We build laser cutting cells for steel fabricators, whose long frames and formed panels don't fit a flat-bed machine. We need a cutting robot: a six-axis arm with a laser head that rides on a straight track along the floor. Laser, controller and guarded enclosure are ours.

1. Forty a year.
2. At least 4 m of travel along the track, and 1.2 m/s between cuts.
3. With the beam pointing down, the nozzle must reach work 800 mm above the floor and 2 m from the track's centre line. Bevels up to 45°.
4. The arm carries 25 kg at a tool flange to ISO 9409-1-80-6-M8, since other tools will follow.
5. It repeats a path within 0.3 mm.
6. The track, with its carriage and lines but without the arm's swing, fits 7.2 m by 1.1 m of floor. The whole weighs 2.5 t at most.
7. Supply: 400 V three-phase, 7 kW on average, and air at 12 bar, of which at least 10 bar must reach a 2 mm nozzle.
8. The 1.5 kW beam comes by a 100 micron fibre with a QBH plug, in one length. The fibre bears no bend under 100 mm radius and no twist over 90° a metre. All lines arrive at one end of the track.
9. If the control fails at full speed, the carriage must be caught at either end without damage.
10. Spatter and metal dust must stay off the track's guides and drive.
11. The head's cover glass is changed by hand within two minutes. Any spare head fits any robot. The track's drive comes out with the arm in place.
12. The maker is a machine-building shop that welds, casts and machines. None of its mills takes a piece near the track's length, and it has no moulds or dies.

## Design

**Back from the farthest cut**

I start with the nozzle 2 m out. Its tip hangs 256 mm under the wrist's axis and 292 mm ahead of the wrist's centre. The shoulder stands 320 mm in front of the first vertical axis (J1) and 1,125 mm above the floor. With an 850 mm lower arm and an 850 mm forearm set 250 mm above the elbow (886 mm in a straight line), the nozzle gets to 320 + 1,735 + 292 = 2,347 mm over work 800 mm high. Links of 700 mm would give 2,054 mm, but only fully stretched, where the arm can no longer move outward.

At that reach I estimate 2.1 kN m on the shoulder (J2) and 0.6 kN m on the elbow (J3) with 25 kg on the flange. The J2 motor gives 28.4 N m × 171 = 4.9 kN m, so its cycloidal reducer sets the limit, at 3,136 N m. J3 likewise has 11.5 × 127 = 1.46 kN m of motor behind a 1,078 N m reducer. J1 lifts no weight and works only against inertia. Against an estimated 480 kg m², its 2,300 N m gives 4.8 rad/s², and its peak of 6,000 N m gives 12.5.

At the wrist, 25 kg centred 100 mm beyond the flange loads the tilting axis J5 with 25 × 9.81 × 0.27 = 66 N m, of 118, which leaves 52 for the wrist's own parts. J4 bears as much with J5 bent square. The same mass 100 mm off the flange's axis puts 25 N m on J6, of 63.

**Weight behind the elbow**

The three wrist motors weigh 4.5 kg each. In the wrist they would add 13.5 × 9.81 × 0.85 = 113 N m to J3 and make a fat nose. I bolt them to the rear wall of the elbow housing, where they balance the forearm a little. The price is three nested shafts through the forearm, with mitre gears and toothed belts in the wrist's fork. Strain-wave reducers of 80 to 1 come last on each axis, so play in that long train is divided by 80 at the joint. At J5's peak the belt pulls 304 / 80 / 0.7 / 0.0159 = 341 N, of 420 allowed.

The lower arm stands on one side only. A fork would need a second bearing in line with each reducer, while the reducer's own output bearing already takes the tilting load.

Forty a year justifies wooden patterns and sand casting, mostly with 1.2° of draft and 3 mm of stock on machined faces. The base is cast iron; turret and lower arm are ductile iron. From the elbow outward the castings are aluminium A356, because weight there loads J2 and J3. Most flat pieces are laser-cut, and small housings are milled from 6061. The wrist's spur gears are finish-hobbed in pre-hardened 42CrMo4, so no quench warps their teeth. The track pinion and J1's gears are case-hardened. Motors, reducers, bearings, rails, rack, belts, chain and lenses are bought.

**A straight line longer than any mill**

A turning ball screw can't drive this track. Over a 5.4 m span a 40 mm screw whips at some 260 rpm, and 1.2 m/s with a 40 mm lead asks for 1,800. A rack has no such limit. A 3 kW servo turns a module 3 pinion of 30 teeth through 10 to 1: 9.5 × 10 / 0.045 = 2.1 kN, or 1.98 kN after losses, at 1.4 m/s.

The bed is four 75 × 150 × 6 box beams on twelve feet, in two lengths butt-welded to 7,060 mm. It can't be milled, and shims would support the rails only in spots. So the rails and rack lie on 2 mm of steel-filled epoxy, cast on the welded and levelled bed under an aligned master.

At full reach I estimate a tipping moment of 3.4 kN m. The near rail then takes 9.6 / 2 + 3.4 / 0.74 = 9.4 kN, 66% of it on one runner block: 6.2 kN, or some 7 with the arm turned 45° toward that block, which is rated at 49.5. Halfway between feet, on a free span of 1,166 mm, that load bends a beam by about 0.15 mm, even if I ignore its continuity. This sag repeats, so teaching takes it out.

Flame-resistant bellows cover both rails and the rack on either side of the carriage. Their 200 folds of 2 mm pack into 400 mm, of the 404 left when an absorber is pressed home, and stretch to 28.8 mm each, of 34. Under the carriage the rails would lie open from the side, so skirts of 2 mm sheet close it all round: along the sides they hang 25 mm below the top of the rails' bars, and at the ends they pass 5 mm over the trough. The right one goes on before the carriage is set down, since striker and bed then shut it in; nine screws let the others off for greasing. The pinion backs 8 mm out of mesh, more than its 6 mm of working depth, and once the near left bellows and the left skirt are unscrewed, the whole drive slides out through slots in the carriage plate.

**Catching a tonne at the ends**

About 980 kg at 1.4 m/s, the most that the motor gives, holds 960 J, and the drive at its peak pushes in 5,900 × 0.075 = 440 J more. A hydraulic absorber of 2,000 J at each end of the carriage takes both at about 22 kN. That force acts 65 mm above the foot of the end bracket and pulls its inner M10 screws with 13 kN each, of some 56.

I would rather not use the absorbers. The controller keeps the carriage to 1.2 m/s, and a switch marks the last 570 mm at each end, where only 350 mm/s is allowed. The brake needs 0.12 + 1.2² / (2 × 1.8) = 0.52 m from full speed, so it stops the carriage inside that zone. From 1.4 m/s it would need 0.68 m, and zones of 750 mm would leave only 5.15 − 1.5 = 3.65 m for full speed.

**One fibre through seven joints**

Power, signal, fibre and gas enter at the left end and run in a trough to a drag chain fixed near the bed's middle. Fixed at the end, the chain's two runs would need at least 5.2 m; here they take 3.6 m. The longest free run is 2.74 m, which the chain's maker has yet to confirm with these lines in it.

The J1 reducer is hollow, and a sleeve of 82 mm bore passes everything upward. Motor leads climb the lower arm in a conduit. Fibre and hose run beside it in sliding guides, so that they can twist. From elbow to head they lie in a ball-jointed sleeve that stops at 110 mm radius, and a spring retractor pays out up to 500 mm of it as the wrist winds.

**The head as an exchange part**

Two dowels place the head: one in a reamed hole, the other in a slot along their line. Two round holes could jam on a spacing that varies by ±0.05 mm. The cover glass sits in a drawer held by one screw. The nozzle senses its gap to the work capacitively.

**Building and servicing it**

Weld, level and anchor the bed; cast the seats; fit rails, rack, carriage and skirts. Then build upward: base, turret, lower arm, elbow. The forearm is assembled on a bench with its shafts, and the wrist goes on piece by piece, with shims under the mitre gears. Harness, fibre and head come last. Each gear room has a grease nipple and a drain, and each arm axis has holes for a mastering gauge.

**Checked against the brief**

- Travel: met, 5 m in use.
- Speed: met by calculation, 1.2 m/s is allowed over the middle 5.15 − 2 × 0.57 = 4.01 m, of which speeding up from 350 mm/s and slowing down again take (1.2² − 0.35²) / (2 × 5,900 / 980) = 0.11 m each at the drive's peak; in the last 570 mm before each stop safety holds it to 350 mm/s. A bed 0.6 m shorter would leave 3.41 m. The 4.01 m have 10 mm to spare, so the brake is to be tested, and the chain's free run and the bellows' packed length confirmed.
- Reach: met, 2.35 m. Bevels: met for cuts across the track, where J6 alone turns the head 45°; for cuts along it the whole wrist must swing, and its room over flat sheets is to be tested.
- 25 kg: met by estimate on every axis, with the load's centre within 100 mm of the flange and its axis; to be tested. The flange is to the standard.
- Repeating within 0.3 mm: to be tested.
- Floor: met, 7.10 × 0.98 m with an absorber pressed home. Mass: met by estimate, 2.25 t.
- 400 V: met. 7 kW on average: to be tested on a real cutting cycle, since the motors' ratings add up to 14 kW.
- Gas: met by calculation, 12 − 0.35 (hose) − 0.2 (fitting and ways) = 11.45 bar, which leaves 1.45 for the gas valve and the line before the track.
- 1.5 kW beam: not shown yet. The head has no water cooling, so the heating of its lenses and body has to be worked out and tested.
- Fibre: one length met, as it passes the inlet uncut. Bend met by a thin margin in the sleeve, since the sleeve stops at 110 mm and the fibre may lie 6 mm inside its middle. The loose loops at J1, at J2 and behind the retractor are drawn at 130 mm, but nothing holds them to that, so their bends have to be checked over the arm's whole range before release. With J1 at 170° and J4 and J6 at 180°, all the same way, the twist would come to about 95° a metre even if it spread evenly through the guides, and beyond 110° of J5 the sleeve would get pinched against the wrist. So before the first cut the controller is set to keep J4 and J6 to ±180° each and to 300° together one way, and to bar J5 beyond 110°. 5.6 m of fibre less the 2 m below J1 leave 3.6 m, so 300 / 3.6 = 83° a metre even if no twist gets past J1, whose own 170° make some 87 below it. By that sum the twist is met; whether it spreads evenly through the guides is to be tested. Some paths will have to unwind.
- Lines at one end: met.
- Your maker's machines: met, since no piece over 3.53 m is machined, half the track's length, and none needs a permanent mould or a die of its own.
- End stops: absorbers and brackets hold by calculation. At full reach the jolt also puts some 5.7 kN m on J1, close to its peak of 6, so this is to be tested.
- Dust: missed at the drive's slots, elsewhere to be tested. Rails and rack are covered left and right of the carriage, and skirts close its underside all round, but under it they are still open from above through the slots; the chain lies open too. Covers for the slots have to be worked out: they must fit round the motor and the gearbox's neck, and come off to let the drive out.
- Glass within two minutes: to be timed. Spare heads: met; the dowels' play shifts the nozzle by ±0.04 mm, and each head's own offset is taught. Drive out with the arm in place: met.

Some weak spots remain. The arm's rubber stops take only a touch at jog speed. In a runaway J1's steel lug folds and is renewed, while J2 and J3 rely on the controller and their brakes. The wrist's axes have no stops at all. Far forward, the controller must also keep the elbow off the floor and the carriage. People teach in the cell, so all seven motors have safety-rated encoders. By these the controller must limit the speed of every axis, and the position of J2 to J6 too; past a limit it cuts power and drops the brakes. That makes for dearer drives and encoders, and nobody teaches in the cell until the limits are set and tested.

Not yet in the model that follows:
- holding up its release: the slots' covers.

design.py (build123d, millimetres) builds the pieces and their assembly, and ends with product, the parts list, where each made piece names the folder of its shop programs. Its other words: bodies: what moves as one, the first standing still; joins: how the copies of a body hold; joints: a tree, each at 0 in the pose drawn; stops: copies that meet at the end of a range; loops: pins that close a linkage; couples: gears, screws, belts and cables; cables: drawn only; order: each copy with the way it comes from, and how far; show: about six seconds of the product at work; stands: false if it is held, hung or bolted down; mounted: what a wall, door or bench holds; along: threaded on before the wire is fixed; slings: cloth or cord fast to two bodies; yearly: how many are made in a year; spec: the ratings, loads, sizes and flows of such a product; drives: what moves each axis; tools: tool points with their payload. Part 1 of 7:

FILE: design.py
"""Seven-axis laser robot: a six-axis arm with a cutting head, on a rack-driven floor track."""

import math
from functools import cache
from typing import NamedTuple

from build123d import *


X, Y, Z = Vector(1, 0, 0), Vector(0, 1, 0), Vector(0, 0, 1)
UP, DOWN = (Align.CENTER, Align.CENTER, Align.MIN), (Align.CENTER, Align.CENTER, Align.MAX)
FLIP = Rot(180, 0, 0)


def frame(origin, z, x):
    return Location(Plane(origin, x_dir=x, z_dir=z))


def circle(place, pcd, count, start=0, angles=None):
    """Places on a bolt circle."""
    angles = angles or [start + 360 * k / count for k in range(count)]
    return [place * Pos(pcd / 2 * math.cos(math.radians(a)), pcd / 2 * math.sin(math.radians(a)), 0) for a in angles]


def grid(place, xs, ys):
    return [place * Pos(x, y, 0) for x in xs for y in ys]


def row(pitch, count):
    return [(k - (count - 1) / 2) * pitch for k in range(count)]


def both(value):
    return (-value, value)


class Holes(NamedTuple):
    """Equal holes; each place lies on the face, with z out of the metal."""
    name: str
    places: list
    d: float
    depth: float
    pitch: float = 0  # of the thread, if tapped
    through: bool = False
    sink: tuple = ()  # counterbore: diameter, and the height of the metal over its floor
    reamed: bool = False

    @property
    def drilled(self):
        return self.depth + 3 * self.pitch * (not self.through)


class Seat(NamedTuple):
    """A machined round face or bore; its place lies on the floor, with z out of the metal."""
    name: str
    place: Location
    d: float
    height: float  # of the metal over the floor
    cored: float = 0  # the opening that is there before
    mouth: float = 0  # height of the lead-in chamfer, on a bore that fits


class Flat(NamedTuple):
    """A machined plane face."""
    name: str
    place: Location
    length: float
    width: float
    height: float


class Fold(NamedTuple):
    """A strip along x with a leg on either edge; a negative leg is folded down, and a flare lengthens the legs' free edges."""
    length: float
    width: float
    legs: tuple
    t: float
    radius: float
    flare: float = 0


class Gear(NamedTuple):
    module: float
    teeth: int
    face: float

    @property
    def pitch_r(self):
        return self.module * self.teeth / 2

    @property
    def tip_r(self):
        return self.pitch_r + self.module


class Clamp(NamedTuple):
    """A split block on z = 0 that one or more screws draw shut on its leads; each lead is a place, with z along it, and a diameter."""
    size: tuple
    leads: list
    screws: tuple  # x and y
    m: int
    seat: float = 0  # of the screws' heads, if they are sunk
    play: float = 0  # in a guide's bores

    @property
    def holes(self):
        seat = self.seat or self.size[2]
        return clear("screw holes", grid(Pos(0, 0, seat), *self.screws), self.m, seat, self.size[2] - seat)


class Relief(NamedTuple):
    """A saddle under y = 0 and a cap over it, which screws across that split draw shut on leads that run along z."""
    length: float  # of the saddle
    height: float  # of either half
    t: float
    leads: list  # x and diameter
    cap_xs: tuple  # of the cap's screws
    cap_screw: int  # their length
    fixing_x: float  # of the two screws that hold the saddle
    m: int

    @property
    def holes(self):
        return clear("fixing holes", self.fixings(Pos(0, 0, self.t)), self.m, self.t)

    @property
    def cap_holes(self):
        return clear("cap screws", [frame((x, self.height, self.t / 2), Y, X) for x in self.cap_xs], CAP_M, 2 * self.height)

    @property
    def nuts(self):
        return [p * Pos(0, 0, CAP_M - self.cap_screw) * FLIP for p in self.cap_holes.places]

    def fixings(self, place):
        return grid(place, both(self.fixing_x), [-self.height / 2])


def pinched(d):
    """The bore that grips a lead."""
    return d - PINCH[d > 20]


def across(y, z):
    """The place of a lead that runs along x."""
    return frame((0, y, z), X, Y)


# Screws to ISO 4762 and ISO 273
PITCH = {3: 0.5, 4: 0.7, 5: 0.8, 6: 1, 8: 1.25, 10: 1.5, 12: 1.75, 16: 2, 20: 2.5, 24: 3}
CLEAR = {3: 3.4, 4: 4.5, 5: 5.5, 6: 6.6, 8: 9, 10: 11, 12: 13.5, 16: 17.5, 20: 22}
HEAD = {3: 5.5, 4: 7, 5: 8.5, 6: 10, 8: 13, 10: 16, 12: 18, 16: 24, 20: 30}
SOCKET = {3: 2.5, 4: 3, 5: 4, 6: 5, 8: 6, 10: 8, 12: 10, 16: 14, 20: 17}
SINK = {3: 6.5, 4: 8, 5: 10, 6: 11, 8: 15, 10: 18, 12: 20, 16: 26, 20: 36}
NUTS = {4: (7, 3.2), 5: (8, 4.7), 10: (16, 8.4)}  # ISO 4032: across flats, height


def tapped(name, places, m, depth, through=False, pitch=0):
    return Holes(name, places, m, depth, pitch or PITCH[m], through)


def clear(name, places, m, depth, sink=0):
    return Holes(name, places, CLEAR[m], depth, 0, True, (SINK[m], sink) if sink else ())


LEAD = 0.5  # lead-in chamfer of bores and shaft ends
PLAY = 0.04  # off a spigot's diameter
TIGHT = 0.01  # on a shaft's diameter under a bearing, and off a bearing's seat: m5, N6
SLIDE = 0.02  # off a shaft's end that takes a mitre gear or a pulley: g6
BOND = 0.04  # on the bore of a keyed gear or hub, for the retaining compound
PINCH = (0.6, 1.5)  # off a clamp's bore, on a thin and on a thick lead
CAP_M, CAP_MARGIN, NUT_PLAY = 4, 6, 0.3  # a strain relief's cap: its screws, its length beyond them, and the play of their nuts in the saddle
STOCK = 3  # machining stock on castings
DRAFT = 1.2
SLOPE = math.tan(math.radians(DRAFT))
GATE_FLAT = 2  # off a round face, where the gate joins it
BACKLASH = 0.06  # of the module
GRIND = 0.15  # left in hardened bores
KEYS = {8: (2, 1), 10: (3, 1.4), 19: (6, 2.8), 20: (3, 1.4), 22: (6, 2.8), 28: (8, 3.3), 30: (3, 1.4), 32: (10, 3.3)}  # width, depth in the hub
KEY_L, KEY_SUNK = 10, 0.6  # DIN 6885 A, sunk by this share of its width; the thin tubes take a 3 mm key (65 MPa at peak), and their gears are keyed to suit
KEY_NAMES = {2: "Small key", 3: "Key"}
SET_SCREW = (3, 4)  # opposite the key of each mitre gear
END_WASHER = (4.3, 14, 1.6)  # an M4 screw in the shaft's end draws it on a pulley or a bearing
SQUEEZE = 0.2  # of an O-ring's cord
BEARINGS = {"628": (8, 24, 8), "6000": (10, 26, 8), "6002": (15, 32, 9), "6009": (45, 75, 16), "6804": (20, 32, 7),
            "6806": (30, 42, 7), "6900": (10, 22, 6), "NA4904": (20, 37, 17), "NA4906": (30, 47, 17)}
FLOATING = ("NA4904", "NA4906")  # sealed needle bearings, whose inner ring slides 0.5 either way: the forearm grows 0.18 more than its tubes over 40 K
SEALED = ("6000", "6804", "6806", "6900")  # 2RS: they keep the grease in the bevel rooms and off the belts
NEEDLES = (10, 14, 10)  # HK1010
NIPPLE_M, NIPPLE_L, DRAIN_L = 8, 6, 8  # DIN 71412 and DIN 906: each gear room has a nipple, and a plug that lets the old grease out

# ---------------------------------------------------------------- Axes
ROBOT_X = -1075  # the J1 axis along the track
BASE_Z = 455
TURRET_Z = 774
SHOULDER_Y, SHOULDER_Z = -320, 1125
ARM_L = 850
ELBOW_RISE = 250
FOREARM_L = 850
WRIST_L = 170
TRAVEL = (-1595, 3555)  # until a shock absorber touches its buffer; the controller uses 5000 of it

ROBOT = Pos(ROBOT_X, 0, 0)
BASE = ROBOT * Pos(0, 0, BASE_Z)
TURRET = ROBOT * Pos(0, 0, TURRET_Z)
ARM = ROBOT * Pos(0, SHOULDER_Y, SHOULDER_Z)
ELBOW = ARM * Pos(0, 0, ARM_L)
FOREARM_AXIS = frame((0, 0, ELBOW_RISE), -Y, X)  # z forward, y up
FORE = ELBOW * FOREARM_AXIS
WRIST = FORE * Pos(0, 0, FOREARM_L)

# Mastering, in the pose as drawn: a gauge pin passes through a reamed hole in both links; at J4 and J6 a two-pin gauge bridges two radial holes.
# The track is mastered at the end of the zone strip.
ZERO_PINS = {"J1": 12, "J2": 12, "J3": 8, "J4": 4, "J5": 4, "J6": 4}
J1_ZERO, J3_ZERO, J5_ZERO = (-60, 355), (71, -124), 78  # off their axes
J2_ZERO = (51, 180)


def zero_hole(axis, place, depth, through=False):
    return Holes(f"{axis} mastering hole", [place], ZERO_PINS[axis], depth, through=through, reamed=True)


# ---------------------------------------------------------------- Motors and reducers
class Servo(NamedTuple):
    """Its flange lies on z = 0, the shaft points along z and the plugs along x."""
    rating: str
    side: float
    flange: float
    length: float
    pilot: float
    pcd: float
    screw: int
    shaft: int
    reach: float
    cap: tuple
    plugs: tuple  # power, encoder: how far behind the flange
    kg: float
    tail: float = 0  # length of the cone behind the cap
    stem: tuple = (24, 0)  # length and lean of the plugs

    @property
    def body(self):
        return 0.95 * self.side


SERVO_PILOT_H, SERVO_SHOULDER, SERVO_PLUG_D, BRAKE_L = 3, 4, (26, 20), 45
SERVOS = {
    "Track motor": Servo("3 kW, 9.5 N m at 3000 rpm", 130, 12, 225, 110, 145, 8, 22, 50, (80, 28), (150, 200), 14),
    "J1 motor": Servo("2.9 kW, 18.6 N m at 1500 rpm, 3000 rpm at most", 180, 20, 187, 114.3, 200, 12, 28, 70, (90, 40), (125, 156), 19, stem=(90, 0)),
    "J2 motor": Servo("4.4 kW, 28.4 N m at 1500 rpm, 3000 rpm at most", 180, 20, 257, 114.3, 200, 12, 28, 70, (86, 32), (77, 117), 26),
    "J3 motor": Servo("1.8 kW, 11.5 N m at 1500 rpm, 3000 rpm at most", 130, 12, 163, 110, 145, 8, 22, 50, (84, 30), (98, 143), 11, stem=(88, 35)),
    "Wrist motor": Servo("0.75 kW, 2.4 N m at 3000 rpm, 6000 rpm at most, with shaft seal", 100, 10, 170, 95, 115, 6, 19, 45, (66, 45), (100, 145), 4.5, 88),
}


def motor_holes(place, motor):
    return circle(place * FLIP, SERVOS[motor].pcd, 4, 45)


class Reducer(NamedTuple):
    """Its flange seats on z = 0, with the pilot below and the output looking up."""
    bought: str
    ratio: float
    od: float
    flange: float
    body: float
    depth: float
    pcd: float
    screws: int
    screw: int
    out_z: float
    out_d: float
    out_pcd: float
    out_screws: int
    out_screw: int
    hub: float  # outside of the input
    bore: float
    tail: float  # of the input, behind the case
    proud: float  # of the output, over the case
    kg: float


J1_GEAR = Reducer("hollow cycloidal reducer 320, 35.6 to 1, 3136 N m", 35.6, 460, 27, 380, 45, 436, 16, 12, 134, 390, 330, 10, 16, 150, 96, 0, 19, 80)
J2_GEAR = Reducer("cycloidal reducer 320, 171 to 1, 3136 N m", 171, 325, 30, 284, 40, 304, 16, 12, 70, 245, 190, 12, 16, 40, 28, 22, 12, 44)
J3_GEAR = Reducer("cycloidal reducer 110, 127 to 1, 1078 N m", 127, 244, 22, 203, 30, 224, 12, 10, 68, 170, 130, 12, 12, 35, 22, 18, 12, 17.5)
J4_GEAR = Reducer("strain wave reducer, size 32 with hollow input, 80 to 1, 118 N m", 80, 147, 11, 115, 33, 132, 12, 5, 25, 97, 72, 12, 5, 54, 36, 7, 3, 4.4)
J5_GEAR = J4_GEAR._replace(bought="strain wave reducer, size 32 with input shaft, 80 to 1, 118 N m", hub=14, bore=0, tail=19, kg=4.6)
J6_GEAR = Reducer("strain wave reducer, size 25 with hollow input, 80 to 1, 63 N m", 80, 115, 9, 90, 27.5, 102, 12, 4, 21, 76, 60, 8, 4, 42, 29, 7, 3, 2.1)
REDUCERS = {"J1": J1_GEAR, "J2": J2_GEAR, "J3": J3_GEAR, "J4": J4_GEAR, "J5": J5_GEAR, "J6": J6_GEAR}
RUN = 0.03  # between the parts of a bought unit
INPUT_FLOOR = 2  # the keyed inputs of J2 and J3 are bored blind, which keeps the grease from their motors
INPUT_SCREWS = {J1_GEAR: (130, 6), J4_GEAR: (45, 4), J6_GEAR: (35.5, 3)}  # bolt circle, thread
J1_STEPS = ((230, 53), (217.5, 80), (207.5, 115))  # radius and height of the case's rings
J1_SCALLOP = 26
J1_SCREW_ANGLES = (-54, -36, -18, 0, 18, 36, 153, 171, 189, 207)
J1_SPIGOT, J1_INPUT_Z, J1_INPUT_PILOT, J1_INPUT_PILOT_H = 250, 5, 110, 8
SEALS = {"Sleeve seal": (90, 110, 12), "J1 seal": (45, 80, 10), "J2 seal": (40, 62, 7), "J3 seal": (35, 52, 7), "Trunnion seal": (35, 42, 4)}  # DIN 3760
WRIST_SEALS = {"J4 seal": (40, 52, 7), "J5 seal": (20, 40, 7), "J6 seal": (10, 14, 3)}  # one on each shaft that leaves the wrist gears' bath; 8.4 m/s at most
SEALS |= WRIST_SEALS
SEAL_Z = 7  # from the motor's flange


def case_holes(place, gear):
    return circle(place, gear.pcd, gear.screws, 180 / gear.screws)


def output_holes(place, gear):
    return circle(place, gear.out_pcd, gear.out_screws, 180 / gear.out_screws, J1_SCREW_ANGLES if gear is J1_GEAR else None)


def input_holes(place, gear):
    return circle(place, INPUT_SCREWS[gear][0], 6, 30)


def output_threads(gear):
    return [tapped("output screws", output_holes(Pos(0, 0, gear.out_z), gear), gear.out_screw, 2.5 * gear.out_screw, True)]


def end_thread(place):
    return [tapped("end screw", [place], 4, 10)]


def input_threads(gear):
    face = Pos(0, 0, gear.out_z + J1_INPUT_Z) if gear is J1_GEAR else Pos(0, 0, -gear.depth - gear.tail) * FLIP
    if gear in INPUT_SCREWS:
        return [tapped("input screws", input_holes(face, gear), INPUT_SCREWS[gear][1], 2.5 * INPUT_SCREWS[gear][1], True)]
    return [] if gear.bore else end_thread(face)


def meshed(wheel, pinion, offset, turn=0):
    """How far a pinion at this offset is turned to mesh with a wheel that has a tooth this far from x."""
    bearing = math.degrees(math.atan2(offset[1], offset[0]))
    return bearing + 180 + 180 / pinion.teeth + (bearing - turn) * wheel.teeth / pinion.teeth


# ---------------------------------------------------------------- Bed
BED_L = 7060
FOOT_PITCH, STATIONS = 1366, 6  # the last cross plates end flush with the bars that are welded to them
FOOT_L, FOOT_W, FOOT_T, FOOT_SPAN = 210, 195, 25, 970
ANCHOR_D, ANCHOR_PITCH, ANCHOR_Y = 26, 120, 58
CROSS_T, CROSS_TOE, CROSS_SHOULDER = 10, 45, 420
BEAM_W, BEAM_H, BEAM_WALL, BEAM_R, BEAM_Z = 75, 150, 6, 12, 85
BEAM_L = BED_L / 2  # two lengths, butt-welded and dressed flush
INNER_BEAM_Y, OUTER_BEAM_Y = 142.5, 372.5
BEAM_YS = (-OUTER_BEAM_Y, -INNER_BEAM_Y, INNER_BEAM_Y, OUTER_BEAM_Y)
BED_TOP = BEAM_Z + BEAM_H
SLOT_PLAY = 0.25
PLUG_VENT = 8  # the plugs' cut corners let the beams breathe
TROUGH, TROUGH_Z = Fold(BEAM_L, 152, (62, 62), 5, 7), 183
TROUGH_FLOOR = TROUGH_Z + TROUGH.t
DECK_W, DECK_T, DECK_Y, TRAY_Y = 140, 4, 248, -168
BAR_T, BAR_EDGE, END_PLATE_T = 15, 420, 10
BAR_L = BEAM_L - END_PLATE_T
BAR_W = {-1: 180, 1: 100}  # the near bar carries the rack too
BAR_TOP = BED_TOP + BAR_T
STRIP_SPAN, STRIP_H, STRIP_T, STRIP_Z = (-3325, 3125), 40, 12, 202

# The bed is too long for the mill. Once it is welded and levelled, the seats of rails and rack, with their shoulders,
# are cast on its bare bars in steel-filled epoxy, under a ground master that is aligned by laser
RESIN_T, RESIN_SHOULDER = 2, (8, 5)
RAIL_Z = BAR_TOP + RESIN_T
RAIL_L, RAIL_W, RAIL_H, RAIL_WAIST, RAIL_Y, RAIL_PITCH, RAIL_SEAT = 6360, 34, 29, 25, 370, 80, 17  # size 35, ISO 12090; two butted lengths, drawn as one
RAIL_XS = row(RAIL_PITCH, 80)
BLOCK_H, BLOCK_GAP, BLOCK_W, BLOCK_BODY, BLOCK_FLANGE, BLOCK_L, BLOCK_CAPS = 48, 7.5, 100, 68, 18, 80, 112
BLOCK_HOLES = (both(31), both(41))
BLOCK_XS = (-225, 435)
BLOCK_TOP = RAIL_Z + BLOCK_H
BLOCK_PORT = frame(((BLOCK_L + BLOCK_CAPS) / 4, 1 - BLOCK_BODY / 2, 22), -Y, X)  # its nipple looks outward under the carriage

PINION = Gear(3, 30, 29)
RACK_TEETH, RACK_SIDE, RACK_Y, RACK_HOLE_Y, RACK_SEAT = 106, 30, -263, -15, 21  # RACK_Y: its pitch line
RACK_PITCH = math.pi * PINION.module
RACK_LENGTHS = 6  # butted in step, and drawn as one
RACK_HOLE_XS = [x + h for x in row(RACK_TEETH * RACK_PITCH, RACK_LENGTHS) for h in row(125, 8)]
RACK_HOLES = [clear("fixing holes", grid(Pos(0, RACK_HOLE_Y, RACK_SEAT), RACK_HOLE_XS, [0]), 8, RACK_SEAT, RACK_SIDE - RACK_SEAT)]

END_PLATE_H, END_SCREW_Y, END_SCREW_Z, FRAME_SCREW_Y = 107, (400, 340), 332, (385, 355)
BELLOWS_Z, BELLOWS_H, BELLOWS_FOLDS, BELLOWS_DEPTH, BELLOWS_WALL, BELLOWS_FRAME = BAR_TOP + 2, 90, 200, 17, 1, 8


def bar_y(side):
    return side * (BAR_EDGE - BAR_W[side] / 2)


def bar_holes(side):
    """The right half of a rail bar, about its own middle line; turned over, it is the left half."""
    top, middle = Pos(0, -bar_y(side), BAR_T / 2), bar_y(side)
    holes = [tapped("rail screws", grid(top, [x for x in RAIL_XS if x > 0], [side * RAIL_Y]), 8, BAR_T, True),
             tapped("end plate screws", [frame((BAR_L, side * y - middle, 0), X, Y) for y in END_SCREW_Y], 5, 9)]
    if side < 0:
        holes.append(tapped("rack screws", grid(top, [x for x in RACK_HOLE_XS if x > 0], [RACK_Y + RACK_HOLE_Y]), 8, BAR_T, True))
    return holes


def end_plate_holes(side, end):
    """An end plate's screws, across it and above its lower edge: two into the bar, two into the bellows."""
    return [(end * (side * y - bar_y(side)), BAR_T / 2) for y in END_SCREW_Y] + [(u, END_SCREW_Z - BED_TOP) for u in both(BAR_W[side] / 2 - 20)]


def end_plate_place(side, end):
    return frame((end * BAR_L, bar_y(side), BED_TOP), X * end, Y * end)


def end_plate_drilling(side, end):
    return [clear("screw holes", [Pos(u, v, END_PLATE_T) for u, v in end_plate_holes(side, end)], 5, END_PLATE_T)]


FOOT_HOLES = [tapped("levelling screw", [Pos(0, ANCHOR_Y, FOOT_T)], 24, FOOT_T, True)]

# ---------------------------------------------------------------- Carriage, about the J1 axis
CARRIAGE_X, CARRIAGE_W, CARRIAGE_T, BLOCK_SEAT = (-295, 545), 900, 25, 3
CARRIAGE_Z = BLOCK_TOP - BLOCK_SEAT
CARRIAGE_TOP = CARRIAGE_Z + CARRIAGE_T
SEAT_T, SEAT_W, SEAT_BORE = 24, 680, 260
RIB_T, RIB_TOE, RIB_X = 20, 43, 295
RIB_H = BASE_Z - SEAT_T - CARRIAGE_TOP
RIB_WINDOW_YS, RIB_WINDOW = both(135), (56, 140, 76)  # height of the middle, and size
WALL_Y = 302
WEDGE_T, WEDGE_TIP = 10, 10
TAB_W, TAB_H, TAB_T = 90, 20, 10
POST_FOOT_X, POST_FOOT_W, POST_FOOT_T = (430, 865), 110, 20
# At the motor's top speed of 1400 mm/s the carriage has 960 J, and its drive at peak adds 440 J over the stroke: a shock absorber at each end takes both at 22 kN
TONGUE_X, TONGUE_W, STRIKER, STRIKER_T, BUFFER_Z = 700, 90, (90, 70), 20, 312
STRIKERS = [frame((x, INNER_BEAM_Y, BUFFER_Z), X * end, Y * end) for x, end in ((TONGUE_X, 1), (CARRIAGE_X[0], -1))]
ABSORBER_D, ABSORBER_L, ABSORBER_STROKE, ABSORBER_ROD, ABSORBER_HEAD = 45, 133, 75, 12, (42, 23)  # its length lies behind the flange
ABSORBER_FLANGE, ABSORBER_SCREWS, ABSORBER_ROOM = (76, 57, 12), (both(30), both(20.5)), ABSORBER_D + 3
ABSORBER_REACH = ABSORBER_FLANGE[2] + ABSORBER_STROKE + ABSORBER_HEAD[1]
STRIKER_HOLES = [tapped("absorber screws", grid(Pos(0, 0, STRIKER_T), *ABSORBER_SCREWS), 8, STRIKER_T, True)]
POST_X, POST_SIDE, POST_WALL, POST_H = 585, 80, 8, 236
POST_Z = CARRIAGE_TOP + POST_FOOT_T
SHELF_X, SHELF_Y, SHELF_T = (520, 660), (-195, 55), 10
GUSSET_T, POST_GUSSET, SHELF_GUSSET = 10, (210, 110), (140, 60)
FINGER, FINGER_XS, FINGER_Y = Fold(40, 44, (115, 0), 6, 6), (-135, 195), -436
SWITCH_D, SWITCH_L, SWITCH_GAP, SWITCH_NUT = 18, 46, 3, 24
FINGERS = [frame((x, FINGER_Y + FINGER.width / 2, CARRIAGE_Z), -Z, -X) for x in FINGER_XS]
FINGERS.append(Rot(0, 0, 180) * FINGERS[0])  # on the far side, for the end zones
FINGER_HOLES = [clear("screw holes", grid(Pos(0, 6, FINGER.t), both(10), [0]), 6, FINGER.t),
                tapped("switch", [frame((0, -FINGER.width / 2, CARRIAGE_Z - STRIP_Z), -Y, X)], SWITCH_D, FINGER.t, True, 1)]
# All three switches are fail-safe, with two pulsed outputs each, and are on while they face steel. The stop circuit acts in 0.1 s, and the brake gives 1.8 m/s2.
# The far switch is off its strip through each end zone, where the circuit allows 350 mm/s; a carriage that enters it at 1200 mm/s stands after 520 mm.
# A near switch leaves its steel one stopping distance from 350 mm/s before the absorber touches; beyond that the strip is plastic, under the same paint.
END_ZONE, SLOW_STOP = 570, 70
ZONE_STRIP_L, ZONE_STRIP_X = TRAVEL[1] - TRAVEL[0] - 2 * END_ZONE, ROBOT_X + FINGERS[2].position.X + sum(TRAVEL) / 2
TRIP_XS = [ROBOT_X + x + t - end * SLOW_STOP for x, t, end in zip(FINGER_XS, TRAVEL, both(1))]
STRIPS = {"Left strip end": (STRIP_SPAN[0], TRIP_XS[0]), "Switch strip": TRIP_XS, "Right strip end": (TRIP_XS[1], STRIP_SPAN[1])}
# The switches' leads lie on top of the carriage plate, under clips; they leave the pedestal by its walls' windows
SWITCH_LEAD, CLIP_LANE, LEAD_NOTCH = 4, 6, 16
LEAD_CLIP = Clamp((10, 22, 7), [(across(y, 1.5), SWITCH_LEAD) for y in both(CLIP_LANE)], ([0], [0]), 4)
NEAR_RUN, NEAR_OUT, EDGE_RUN, FAR_OUT = -60, 227, -414, 66  # the clips' rows: along x under the base, out through the near wall, along its edge, out through the far wall
LEAD_CLIPS = [Pos(x, y, 0) * Rot(0, 0, turn) for x, y, turn in ((80, NEAR_RUN, 0), (NEAR_OUT, -130, 90), (NEAR_OUT, -385, 90), (100, EDGE_RUN, 0), (-100, EDGE_RUN, 0),
                                                                 (FAR_OUT, 90, 90), (FAR_OUT, 400, 90))]

MESH_IN, MESH_OUT = 0.4, 8  # a screw draws the pinion into the rack until 0.07 of backlash is left; so far back it is free
DRIVE_X, DRIVE_Y = 135, RACK_Y + PINION.pitch_r - MESH_IN
GEARBOX_SIDE, GEARBOX_H, GEARBOX_FOOT, GEARBOX_PILOT, GEARBOX_SHAFT, GEARBOX_RATIO = 120, 100, (160, 140, 12), 72, 32, 10
GEARBOX_AXIS, GEARBOX_OFFSET, GEARBOX_REACH, GEARBOX_NECK, GEARBOX_ADAPTER = 38, 18, 115, 56, 15  # one hypoid stage
GEARBOX_HOLES, GEARBOX_SCREW, DRAW_SCREW_Z = (both(70), both(55)), 10, 25
DRIVE = Pos(DRIVE_X, DRIVE_Y, CARRIAGE_TOP)
TRACK_MOTOR = frame((-GEARBOX_REACH, GEARBOX_OFFSET, GEARBOX_AXIS), X, Y)
# The whole drive slides out to the left with the arm in place: the end, middle and width of the slots for motor and pilot
DRIVE_SLOTS = ((38, DRIVE_Y + GEARBOX_OFFSET, 136), (DRIVE_X + GEARBOX_PILOT / 2 + 1, DRIVE_Y, GEARBOX_PILOT + 2))
RIB_GAP = (RIB_T / 2 - WALL_Y, -100)  # its way through the rib
WALL_WINDOW = (55, 100, 70)  # to the gearbox's screws and the felt wheel's nipple: height of the middle, and size
PINION_Z, SHRINK = RAIL_Z + 1.5, 0.02  # the keyed pinion's bore is ground so far under the measured shaft, and it is shrunk on at 160 C
FELT_WHEEL, FELT_X, FELT_BORE = Gear(PINION.module, 18, 28), 245, 12  # it oils the rack
FELT_Y = RACK_Y + FELT_WHEEL.pitch_r
END_SCREW, END_CAP, END_GAP = (12, 25), (38, 9), 1  # at 30 N m they draw the pinion against the shaft's shoulder
END_HEAD_R = 1.12 * END_SCREW[0]  # ISO 10642
END_CAP_PROFILE = [(CLEAR[12] / 2, 0), (END_CAP[0] / 2, 0, -0.3), (END_CAP[0] / 2, END_CAP[1], -LEAD), (END_HEAD_R, END_CAP[1]),
                   (CLEAR[12] / 2, END_CAP[1] - END_HEAD_R + CLEAR[12] / 2)]


def on_rack(gear, x):
    """How far a gear at this place of the carriage is turned to mesh with the rack."""
    return -90 + 180 / gear.teeth - math.degrees((ROBOT_X + x - RACK_PITCH / 2) / gear.pitch_r) % (360 / gear.teeth)


CHAIN_R, CHAIN_H, CHAIN_W, CHAIN_SIDE, CHAIN_BAR = 200, 48, 86, 8, (22, 5)
# The chain's fixed end lies at the middle of the carriage's travel, so that its bend stays over the trough from stop to stop
LOWER_LINKS, BEND_LINKS, UPPER_LINKS = 26, 10, 31
CHAIN_PITCH = 2 * CHAIN_R * math.sin(math.pi / 2 / BEND_LINKS)
CHAIN_PIN, CHAIN_PLAY, CHAIN_SWING = 14, 0.3, 30  # of a hinge
LANES = {"power": (-20.5, 26), "fibre": (-0.5, 10), "gas": (11.5, 10), "signal": (26, 14)}  # place across the chain, diameter
CHAIN_END_L, CHAIN_FOOT, CHAIN_FOOT_X = 56, (100, 30, 94, 4), -75  # an end link, back from its hinge: its sides; its foot's two ends, width and thickness; its clamp
TRUNK_CLAMP = Clamp((36, CHAIN_FOOT[2], 36), [(across(y, CHAIN_H / 2 - CHAIN_FOOT[3]), d) for y, d in LANES.values()], ([0], both(40)), 5)
CHAIN_MOVING_X = ROBOT_X + 657  # the last hinge
CHAIN_FIXED_X = CHAIN_MOVING_X + (UPPER_LINKS - LOWER_LINKS) * CHAIN_PITCH
CHAIN_Z = TROUGH_FLOOR + CHAIN_H / 2
INLET_X, INLET, INLET_FOOT = -3300, (130, 100, 70), 5
EARTH_X, EARTH_Y = INLET_X + 170, -50  # the bed's earth screw, on a bare spot of the trough
TERMINAL = (5.3, 9.5, 1, 7.5, 5.6, 6.2)  # ring terminal: hole, ring, thickness; start, diameter and length of its barrel
INLET_SCREWS = (both(INLET[0] / 2 + 10), both(30))
SHELF_Z = POST_Z + POST_H

BUFFER_L = 25
TRACK_BUFFER = (50, BUFFER_L, 10, 32)  # diameter, height, stud, its length
PAD_L, PAD_W, PAD_T, PAD_X = 100, 66, 12, 42
BRACKET_T, BRACKET_FOOT, BRACKET_RIB, BRACKET_SCREWS = 20, (84, 20), (60, 33), ((36, 68), both(20))  # foot: length, thickness; rib: length, height
BRACKET_RISE = BUFFER_Z - BED_TOP - PAD_T - BRACKET_FOOT[1]
STOPS = [frame((ROBOT_X + striker.position.X + t + end * (STRIKER_T + ABSORBER_REACH + BUFFER_L), INNER_BEAM_Y, BED_TOP + PAD_T), Z, X * end)
         for striker, t, end in zip(STRIKERS, TRAVEL[::-1], (1, -1))]
BRACKET = frame((0, 0, BRACKET_FOOT[1]), X, Y)
BRACKET_HOLES = [clear("buffer stud", [Pos(0, BRACKET_RISE, BRACKET_T)], TRACK_BUFFER[2], BRACKET_T)]
BRACKET_FOOT_HOLES = [clear("screw holes", grid(Pos(0, 0, BRACKET_FOOT[1]), *BRACKET_SCREWS), 10, BRACKET_FOOT[1])]
PAD_HOLES = [tapped("bracket screws", grid(Pos(-PAD_X, 0, PAD_T), *BRACKET_SCREWS), 10, PAD_T, True)]

BASE_SCREWS = [(sx * x, sy * y) for x, y in ((230, 200), (170, 265)) for sx in both(1) for sy in both(1)]
BASE_DOWELS, DOWEL_D, DOWEL_L, DOWEL_SUNK = ((235, 270), (-235, -270)), 12, 40, 16  # in blind holes
# Skirts close the carriage's underside between the bellows; the side ones come off for greasing, and the left one to let the drive out
SIDE_SKIRT, SIDE_SKIRT_Z, SKIRT_XS = Fold(95, CARRIAGE_X[1] - CARRIAGE_X[0] + 9, (-28, -28), 2, 2), 272.5, (-360, 0, 360)
END_SKIRT, END_SKIRT_Z, END_SKIRT_T, SKIRT_YS, SKIRT_GAP = (-238, 318, 70), 250, 2, (-100, 60, 250), 2  # the first: its two edges across the track, and its height
SKIRT_SCREW_Z = CARRIAGE_Z + CARRIAGE_T / 2
SIDE_SKIRTS = [frame((sum(CARRIAGE_X) / 2, side * CARRIAGE_W / 2, SIDE_SKIRT_Z), Y * side, Z) for side in both(1)]
END_SKIRTS = [frame((x, 0, END_SKIRT_Z), X, Y) for x in (CARRIAGE_X[0] - END_SKIRT_T, CARRIAGE_X[1])]
SIDE_SKIRT_HOLES = [clear("screw holes", grid(Pos(SKIRT_SCREW_Z - SIDE_SKIRT_Z, 0, SIDE_SKIRT.t), [0], SKIRT_XS), 6, SIDE_SKIRT.t)]
END_SKIRT_HOLES = [clear("screw holes", grid(Pos(0, SKIRT_SCREW_Z - END_SKIRT_Z, END_SKIRT_T), SKIRT_YS, [0]), 6, END_SKIRT_T)]
CARRIAGE_HOLES = [
    clear("block screws", [p for x in BLOCK_XS for y in both(RAIL_Y) for p in grid(Pos(x, y, CARRIAGE_T), *BLOCK_HOLES)], 10, CARRIAGE_T),
    tapped("gearbox screws", grid(Pos(DRIVE_X, DRIVE_Y, CARRIAGE_T), *GEARBOX_HOLES), GEARBOX_SCREW, CARRIAGE_T, True),
    tapped("switch bracket screws", [Pos(0, 0, -CARRIAGE_Z) * f * p * Pos(0, 0, -FINGER.t) for f in FINGERS for p in FINGER_HOLES[0].places], 6, 9),
    tapped("felt axle", [Pos(FELT_X, FELT_Y, 0) * FLIP], 10, 11),
    tapped("oil port", [Pos(FELT_X, FELT_Y, CARRIAGE_T)], NIPPLE_M, 11, True, 1),
    tapped("clip screws", [Pos(0, 0, CARRIAGE_T) * clip for clip in LEAD_CLIPS], LEAD_CLIP.m, 11),
    tapped("skirt screws", [frame((sum(CARRIAGE_X) / 2 + x, side * CARRIAGE_W / 2, CARRIAGE_T / 2), Y * side, X) for x in SKIRT_XS for side in both(1)]
           + [frame((x, y, CARRIAGE_T / 2), X * end, Y) for x, end in zip(CARRIAGE_X, both(1)) for y in SKIRT_YS], 6, 11)]
CARRIAGE_SEATS = [Seat("block seat", Pos(x, y, BLOCK_SEAT) * FLIP, 132, BLOCK_SEAT) for x in BLOCK_XS for y in both(RAIL_Y)]
WALL_HOLES = [clear("draw screw", [Pos(DRIVE_X, DRAW_SCREW_Z, RIB_T)], 8, RIB_T)]
RIB_HOLES = [clear("bellows screws", grid(Pos(0, END_SCREW_Z - CARRIAGE_TOP, RIB_T), FRAME_SCREW_Y, [0]), 5, RIB_T)]
TAB_HOLES = [clear("bellows screws", grid(Pos(0, END_SCREW_Z - CARRIAGE_TOP, TAB_T), [y - RAIL_Y for y in FRAME_SCREW_Y], [0]), 5, TAB_T)]
SHELF_HOLES = [tapped("chain screws", grid(Pos(CHAIN_MOVING_X + CHAIN_FOOT_X - ROBOT_X, 0, SHELF_T), *TRUNK_CLAMP.screws), 5, SHELF_T, True)]
TROUGH_HOLES = [tapped("chain screws", grid(Pos(-CHAIN_FIXED_X - CHAIN_FOOT_X - BEAM_L / 2, 0, TROUGH.t), *TRUNK_CLAMP.screws), 5, TROUGH.t, True),
                tapped("inlet screws", grid(Pos(-INLET_X - BEAM_L / 2, 0, TROUGH.t), *INLET_SCREWS), 5, TROUGH.t, True),
                tapped("earth screw", [Pos(-EARTH_X - BEAM_L / 2, -EARTH_Y, TROUGH.t)], 5, TROUGH.t, True)]
SEAT_HOLES = [Holes("driver holes over the gearbox and a clip", [*grid(Pos(DRIVE_X, DRIVE_Y, SEAT_T), *GEARBOX_HOLES), Pos(0, 0, SEAT_T) * LEAD_CLIPS[1]], 20, SEAT_T, through=True),
              Holes("driver holes over the blocks", grid(Pos(BLOCK_XS[0], 0, SEAT_T + 1), BLOCK_HOLES[0], both(RAIL_Y + BLOCK_HOLES[1][0])), 11, SEAT_T + 1, through=True),
              tapped("base screws", [Pos(x, y, SEAT_T) for x, y in BASE_SCREWS], 20, SEAT_T, True),
              Holes("dowels", [Pos(x, y, SEAT_T) for x, y in BASE_DOWELS], DOWEL_D, DOWEL_SUNK + LEAD, reamed=True)]
SEAT_RIM = 24  # left unmachined for the tooling screws
SEAT_FLATS = [Flat("robot seat", Pos(0, 0, SEAT_T), 2 * RIB_X + 2, SEAT_W - 2 * SEAT_RIM, 1),
              Flat("seat of the base's box", Pos(0, (SEAT_W - SEAT_RIM) / 2, SEAT_T), 260, SEAT_RIM + 6, 1)]
TOOLING_D = 7  # holes by which a piece is screwed to the table
SEAT_TOOLING = [Holes("tooling holes", grid(Pos(0, 0, SEAT_T + 1), both(160), both((SEAT_W - SEAT_RIM) / 2)), TOOLING_D, SEAT_T + 1, through=True)]

# ---------------------------------------------------------------- Base, about J1 from its underside
BASE_FLANGE, BASE_FLANGE_T, BASE_FLANGE_R = (540, 620), 35, 25
DRUM_R, DRUM_H, DRUM_WALL, BASE_OPENING = 240, 185, 18, 205
BASE_SCREW_SEAT = 18
BOX_W, BOX_Y, BOX_H, BOX_WALL = 226, (275, 465), 275, 14
BOX_MOUTH = (156, 200)
BOX_COVER, BOX_COVER_T = (210, 262), 4
BOX_FACE = frame((0, BOX_Y[1], BOX_H / 2), Y, -X)
BOX_SCREWS = (both(92), (-115, 0, 115))
BOX_ROOF = 26  # under the stop block
HATCH, HATCH_MOUTH, HATCH_SCREWS = (150, 200), (100, 160), (both(64), both(85))  # through it a hand reaches the plug, the headers and the cell
HATCH_FACE = frame((SLOPE * BOX_H / 2 - BOX_W / 2, 380, BOX_H / 2), (-1, 0, SLOPE), Y)
HATCH_HOLES = [clear("screw holes", grid(Pos(0, 0, BOX_COVER_T), *HATCH_SCREWS), 6, BOX_COVER_T)]
BOARD, BOARD_T, BOARD_CORNER, BOARD_Y, BOARD_STANDOFF = (120, 90), 1.6, 3, 45, 8  # encoder battery board
BOARD_SCREWS = (both(BOARD[0] / 2 - 5), both(BOARD[1] / 2 - 5))
HEADER_XS, HEADER_Y, HEADER_H = row(13, 8), 28, 7  # keyed headers for trunk, arm, J1, J2, track and the three switches
CELL_Y, CELL_SCREWS = -28, both(8.5)  # the lithium cell's holder
PLUG, PLUG_Y, PLUG_FOOT, PLUG_SCREWS = (110, 44, 50), -50, 4, (both(65), [0])  # motor power plug
BOARD_LEADS, RELIEF_STANDOFF = (LANES["signal"][1], 10, 8, 8, 8, *[SWITCH_LEAD] * 3), 40  # at each header
BOARD_CLAMP = Relief(148, 18, 16, [(-x, d) for x, d in zip(HEADER_XS, BOARD_LEADS, strict=True)], (-58, -14, 58), 35, 68, 3)  # takes their pull
BOARD_CLAMP_FOOT = Pos(0, BOARD_Y - HEADER_Y, 0) * Rot(0, 180, 0)  # on the cover, with its cap away from the plug
BOX_BACK = BOX_Y[0] + BOX_WALL + 4
BASE_EARTH = frame((64, BOX_BACK, 200), Y, -Z)  # on a bare spot
COVER_HOLES = [clear("screw holes", grid(Pos(0, 0, BOX_COVER_T), *BOX_SCREWS), 6, BOX_COVER_T),
               tapped("board standoffs", grid(Pos(0, BOARD_Y, 0) * FLIP, *BOARD_SCREWS), 3, BOX_COVER_T, True),
               tapped("plug screws", grid(Pos(0, PLUG_Y, 0) * FLIP, *PLUG_SCREWS), 4, BOX_COVER_T, True),
               tapped("clamp standoffs", BOARD_CLAMP.fixings(BOARD_CLAMP_FOOT), 3, BOX_COVER_T, True)]
# Rubber takes a touch at jog speed. In a runaway the lug folds at 70 kN and takes the arm's 660 J, and the block is renewed; its screws and the dog's hold 120 kN.
STOP_R, STOP_BASE, STOP_LUG, STOP_W, STOP_SCREWS = 315, (130, 12), (22, 40), 40, both(48)
STOP = Pos(0, STOP_R, BOX_H)
STOP_BUFFER_Z = 28
STOP_HOLES = [clear("screw holes", grid(Pos(0, 0, STOP_BASE[1]), STOP_SCREWS, [0]), 12, STOP_BASE[1]),
              tapped("buffer studs", [frame((STOP_LUG[0] / 2, 0, STOP_BUFFER_Z), X, Y)], 6, STOP_LUG[0], True)]
SMALL_BUFFER = (22, 15, 6, 10)  # diameter, height, stud, its length
J1_SEAT, J1_PLAY = Pos(0, 0, DRUM_H), 0.3  # round the reducer, whose output locates all that turns
BASE_SEATS = [Flat("underside", Pos(0, (BOX_Y[1] - BASE_FLANGE[1] / 2) / 2, 0) * FLIP, BASE_FLANGE[0] + 12, BOX_Y[1] + BASE_FLANGE[1] / 2 + 12, STOCK + 1),
              Seat("reducer face", J1_SEAT, 2 * DRUM_R + 6, STOCK, J1_GEAR.body - 2 * STOCK),
              Seat("reducer bore", J1_SEAT * Pos(0, 0, -J1_GEAR.depth - 2), J1_GEAR.body + J1_PLAY, J1_GEAR.depth + 2, J1_GEAR.body - 2 * STOCK, J1_GEAR.depth + 2)]
# The near dowel locates the base; the far one only clocks it, in a slot along their line, whose width is held to +-0.02
FAR_DOWEL, NEAR_DOWEL = (Vector(at) for at in BASE_DOWELS)
BASE_SLOT, BASE_SLOT_LEAD, BASE_SLOT_MOUTH = (DOWEL_D + 2, DOWEL_D + PLAY), 1, frame(FAR_DOWEL, -Z, FAR_DOWEL - NEAR_DOWEL)
BASE_HOLES = [clear("anchor screws", [Pos(x, y, BASE_SCREW_SEAT) for x, y in BASE_SCREWS], 20, BASE_SCREW_SEAT, BASE_FLANGE_T - BASE_SCREW_SEAT),
              Holes("near dowel", [Pos(NEAR_DOWEL + Z * BASE_FLANGE_T)], DOWEL_D, BASE_FLANGE_T, through=True, reamed=True),
              tapped("reducer screws", case_holes(J1_SEAT, J1_GEAR), J1_GEAR.screw, 21),
              tapped("cover screws", grid(BOX_FACE, *BOX_SCREWS) + grid(HATCH_FACE, *HATCH_SCREWS), 6, 10),
              tapped("stop screws", grid(STOP, STOP_SCREWS, [0]), 12, BOX_ROOF, True),
              zero_hole("J1", Pos(*J1_ZERO, BOX_H), 15),
              tapped("earth screw", [BASE_EARTH], 5, 8)]
BASE_TOOLING = [Holes("tooling holes", grid(Pos(0, 0, BASE_FLANGE_T), both(250), [y]), TOOLING_D, BASE_FLANGE_T + STOCK, through=True) for y in both(130)]

# ---------------------------------------------------------------- Turret, about J1 from its underside
TURRET_PART = -80  # the parting, across J2

TABLE_R, TABLE_T, TABLE_NOSE, TABLE_TAIL = 238, 44, -340, 390
TABLE_STOCK, TABLE_DRAFT = 5.7, 1  # of its underside
J2_AXIS = Pos(0, SHOULDER_Y, SHOULDER_Z - TURRET_Z) * frame((0, 0, 0), -X, Y)  # z toward the lower arm
J2_MOUTH, J2_MOTOR_Z, J2_WALL_Z, J2_SEAT_Z, J2_SKIRT_Z = -22, 9, 38, 80, 124
J2_CUP_R, J2_RIM_R, J2_BARREL_R, J2_STEP_Z, J2_SKIRT_D = 150, 172, 205, 10, 332
J2_MOTOR, J2_SEAT = J2_AXIS * Pos(0, 0, J2_MOTOR_Z), J2_AXIS * Pos(0, 0, J2_SEAT_Z)
PYLON = [(TABLE_NOSE + 2, 20), (-62, 20), (-150, 250), (-320, 330), (-468, 250), (-372, 100, 60), (TABLE_NOSE + 2, 55, 40)]
PYLON_X, PYLON_TOE, PYLON_WEB = (-106, 20), 72, (-92, -64)
PYLON_POCKETS = ([(-312, 52, 12), (-236, 52, 12), (-236, 240), (-420, 240)], [(-218, 52, 12), (-100, 52, 12), (-172, 240), (-218, 240)])
DUCT = [(-150, 20), (100, 20), (100, 146), (-20, 168, 30), (-70, 176, 10), (-70, 268, 8), (-130, 268)]
DUCT_X, DUCT_WINDOW = (-110, -62), (-2, 92, 100, 76)
J2_LUG, J2_LUG_X = [(-350, 120), (-405, 120, 4), (-386, 172), (-350, 172)], (-130, -48)  # the forward stop; the duct's top is the rear one
J2_PIP, J2_PIP_X = (SHOULDER_Y - J2_BARREL_R, SHOULDER_Z - TURRET_Z - 12, 14, 24), (-118, -70)
J2_CLEAT, J2_CLEAT_X = (SHOULDER_Y - 42, 528, 24, 44), (TURRET_PART, 6)  # a rib from the barrel's step to the cup
J2_ACCESSORIES = circle(J2_AXIS * Pos(0, 0, J2_STEP_Z + 1) * FLIP, 374, 0, angles=(118, 125)) + circle(J2_AXIS * Pos(0, 0, J2_MOUTH) * FLIP, J2_CUP_R + J2_RIM_R, 1, 90)
CONDUIT_D, CONDUIT_LEVEL, LINE_LEVEL = 34, 86, 122  # the fibre and the gas hose pass the window loose, over the clamp
J1_LEADS, J2_LEADS = ((31, 12), (43, 8)), ((-93, 12), (-108, 8))  # power and encoder: y in their clamp, diameter
EARTH_LANE, TURRET_EARTH = (-32, 3.6), frame((DUCT_X[0], -85, 160), -X, Y)  # the earth lead in the window, and its screw on a bare spot
WINDOW_PLACE, J2_CLAMP_PLACE = frame((DUCT_X[0], DUCT_WINDOW[0], CONDUIT_LEVEL), -X, -Y), frame((DUCT_X[1], -100, 215), X, -Z)
WINDOW_CLAMP = Relief(144, 28, 22, [(DUCT_WINDOW[0] - y, d) for y, d in ((0, CONDUIT_D), *J1_LEADS, EARTH_LANE)], (-54, -23, 38), 50, 64, 5)
J2_CLAMP = Clamp((20, 52, 23), [(across(y - J2_CLAMP_PLACE.position.Y, 11), d) for y, d in J2_LEADS], ([0], both(20)), 5)
CENTRE_GEAR, J1_PINION = Gear(2, 114, 20), Gear(2, 26, 27)
J1_MOTOR_Y, J1_MOTOR_Z, BOSS_R, PAD_SIDE, MOTOR_PAD_T = CENTRE_GEAR.pitch_r + J1_PINION.pitch_r, 144, 77, 184, 20
J1_MOTOR = frame((0, J1_MOTOR_Y, J1_MOTOR_Z), -Z, Y)
J1_PINION_TURN = meshed(CENTRE_GEAR, J1_PINION, (0, J1_MOTOR_Y))
GEAR_ROOM_H, PINION_ROOM_D = 29, 68
J1_PINION_END = J1_MOTOR_Z - J1_INPUT_Z + 1  # from the motor's flange
J1_TEETH_Z = J1_PINION_END - J1_PINION.face  # here the pinion stands in a bearing of its own, and the motor's keyed shaft only plugs into it
J1_BEARING_Z, J1_SEAL_END = J1_TEETH_Z - BEARINGS["6009"][2], SEAL_Z + SEALS["J1 seal"][2]
SLEEVE_D, SLEEVE_BORE, SLEEVE_Z, SLEEVE_COLLAR = SEALS["Sleeve seal"][0], 82, (-180, 42), (94, 3)
SLEEVE_SHANK, SLEEVE_RAMP = 86, (-2, 5)  # the shank passes the seal's lip freely; a 16 degree ramp leads the lip onto its hardened and ground track
TURRET_SCREW_SEAT = 24
DOG, DOG_SCREWS, DOG_SEAT = (52, 26, 18), both(14), 6
# The first dog meets the stop block 2.8 degrees past the range; the others are spare cams, with no switch.
DOGS = [Pos(0, 7 - STOP_R, 0) * Rot(0, 0, 90) * FLIP, *[Rot(0, 0, a) * Pos(0, -222, 0) * FLIP for a in (34, 68, 104)]]
DOG_HOLES = [clear("screw holes", grid(Pos(0, 0, DOG_SEAT), DOG_SCREWS, [0]), 12, DOG_SEAT, DOG[2] - DOG_SEAT)]
HOOD, HOOD_Z = Fold(108, 118, (-24, 89), 2, 2), 132
HOOD_PLACE = frame((DUCT_X[1] + HOOD.width / 2, -9, HOOD_Z), -Z, Y)
HOOD_HOLES = [clear("screw holes", [frame((x, -HOOD.width / 2 + HOOD.t, -13), Y, X) for x in both(36)], 5, HOOD.t)]
TAIL_PLATE, TAIL_PLATE_T, TAIL_Z = (70, 120), 3, 41
TAIL = Pos(25, 310, TAIL_Z)
TAIL_SCREWS = (both(24), (-45, 0, 45))
TAIL_HOLES = [clear("screw holes", grid(Pos(0, 0, TAIL_PLATE_T), *TAIL_SCREWS), 6, TAIL_PLATE_T)]
J1_PORTS = [Pos(95, 10, TABLE_T - 5), frame((BOSS_R, J1_MOTOR_Y, 110), X, Y)]
J2_PORTS = circle(J2_MOTOR * Pos(0, 0, -STOCK) * FLIP, 268, 2, 90)


def grease_ways(places, depth):
    return [Holes("grease ways", places, NIPPLE_M - 1, depth, through=True), tapped("grease ports", places, NIPPLE_M, DRAIN_L + 2, pitch=1)]


TURRET_SEATS = [
    Flat("underside", Pos(0, (TABLE_NOSE + TABLE_TAIL) / 2, 0) * FLIP, 2 * TABLE_R + 4, TABLE_TAIL - TABLE_NOSE + 4, 6),
    Seat("J1 pilot", Pos(0, 0, 4) * FLIP, J1_SPIGOT, 4, J1_SPIGOT - 2 * STOCK, 4),
    Seat("sleeve bore", Pos(0, 0, TABLE_T + 2) * FLIP, SLEEVE_D, TABLE_T + 2 - GEAR_ROOM_H, SLEEVE_D - 2 * STOCK, TABLE_T + 2 - GEAR_ROOM_H),
    Flat("J1 motor face", Pos(-8, J1_MOTOR_Y, J1_MOTOR_Z), PAD_SIDE + 24, PAD_SIDE + 4, 14),
    Seat("J1 motor pilot", J1_MOTOR * Pos(0, 0, 4) * FLIP, SERVOS["J1 motor"].pilot, 4, PINION_ROOM_D, 4),
    Seat("J1 seal bore", J1_MOTOR * Pos(0, 0, J1_SEAL_END) * FLIP, SEALS["J1 seal"][1], J1_SEAL_END - 4, PINION_ROOM_D, J1_SEAL_END - 4),
    Flat("tail seat", Pos(-25, TABLE_TAIL - 70, TAIL_Z), 220, 146, 4),
    Seat("J2 motor face", J2_MOTOR * FLIP, 244, STOCK),
    Seat("J2 motor pilot", J2_MOTOR * Pos(0, 0, 4) * FLIP, SERVOS["J2 motor"].pilot, 4, 0, 4),
    Seat("J2 skirt", J2_SEAT * Pos(0, 0, STOCK), J2_SKIRT_D, J2_SKIRT_Z - J2_SEAT_Z - STOCK, J2_SKIRT_D - 2 * STOCK),
    Seat("J2 reducer face", J2_SEAT, J2_SKIRT_D, STOCK, J2_GEAR.body - 2 * STOCK),
    Seat("J2 reducer bore", J2_AXIS * Pos(0, 0, J2_WALL_Z), J2_GEAR.body, J2_SEAT_Z - J2_WALL_Z, J2_GEAR.body - 2 * STOCK, J2_SEAT_Z - J2_WALL_Z),
    Seat("J2 seal bore", J2_MOTOR * Pos(0, 0, 3), SEALS["J2 seal"][1], J2_WALL_Z - J2_MOTOR_Z - 3, 0, J2_WALL_Z - J2_MOTOR_Z - 3),
    Seat("nipple seat", J1_PORTS[0], 26, 3)]
J1_BEARING_SEAT = Seat("J1 bearing bore", J1_MOTOR * Pos(0, 0, J1_TEETH_Z) * FLIP, BEARINGS["6009"][1] - TIGHT, J1_TEETH_Z - J1_SEAL_END, PINION_ROOM_D)
TURRET_HOLES = [
    clear("J1 screws", output_holes(Pos(0, 0, TURRET_SCREW_SEAT), J1_GEAR), J1_GEAR.out_screw, TURRET_SCREW_SEAT, TABLE_T - TURRET_SCREW_SEAT),
    *[tapped("J1 motor screws", [p for p in motor_holes(J1_MOTOR, "J1 motor") if (p.position.X > 0) == free], 12, 24, free) for free in (True, False)],
    tapped("J2 motor screws", motor_holes(J2_MOTOR, "J2 motor"), 12, 18),
    tapped("J2 reducer screws", case_holes(J2_SEAT, J2_GEAR), J2_GEAR.screw, 18),
    tapped("dog screws", [p for d in DOGS for p in grid(d, DOG_SCREWS, [0])], 12, 22),
    zero_hole("J1", Pos(*J1_ZERO, TAIL_Z), TAIL_Z, True), zero_hole("J2", J2_AXIS * Pos(J2_ZERO[0], -J2_ZERO[1], J2_SKIRT_Z), J2_SKIRT_Z - J2_STEP_Z, True),
    tapped("accessory holes", J2_ACCESSORIES, 8, 14),
    tapped("hood screws", [HOOD_PLACE * p * Pos(0, 0, -HOOD.t) for p in HOOD_HOLES[0].places], 5, 11),
    tapped("tail plate screws", grid(TAIL, *TAIL_SCREWS), 6, 10),
    tapped("clamp screws", WINDOW_CLAMP.fixings(WINDOW_PLACE) + grid(J2_CLAMP_PLACE, *J2_CLAMP.screws), 5, 10),
    tapped("earth screw", [TURRET_EARTH], 5, 8),
    tapped("grease port", J1_PORTS[:1], NIPPLE_M, J1_PORTS[0].position.Z - GEAR_ROOM_H, True, 1),
    *grease_ways(J1_PORTS[1:], BOSS_R - PINION_ROOM_D / 2 + 1), *grease_ways(J2_PORTS, J2_WALL_Z - J2_MOTOR_Z + STOCK)]
TURRET_TOOLING = [Holes("tooling holes", grid(Pos(0, 0, TABLE_T), both(215), [10]), TOOLING_D, TABLE_T, through=True)]

# ---------------------------------------------------------------- Lower arm, about J2
ARM_PART, ARM_BACK, ARM_HALF, ARM_WALL = -194, -255, 96, 11
ARM_ROWS = ((60, -140), (245, -140), (430, -182), (690, -182), (800, -182))  # height, inner face
HIP_R, HIP_X, HIP_POCKET_R = 152, (-215, -139), 124
KNUCKLE_R, KNUCKLE_X, KNUCKLE_POCKET_R = 135, (-235, -155), 92
ARM_WEB = ARM_PART - 2  # floor of the screw pockets, as cast
ARM_WINDOWS, ARM_WINDOW = (275, 525), (90, 130)
J3_STOP_R, J3_STOP_W = 178, 40
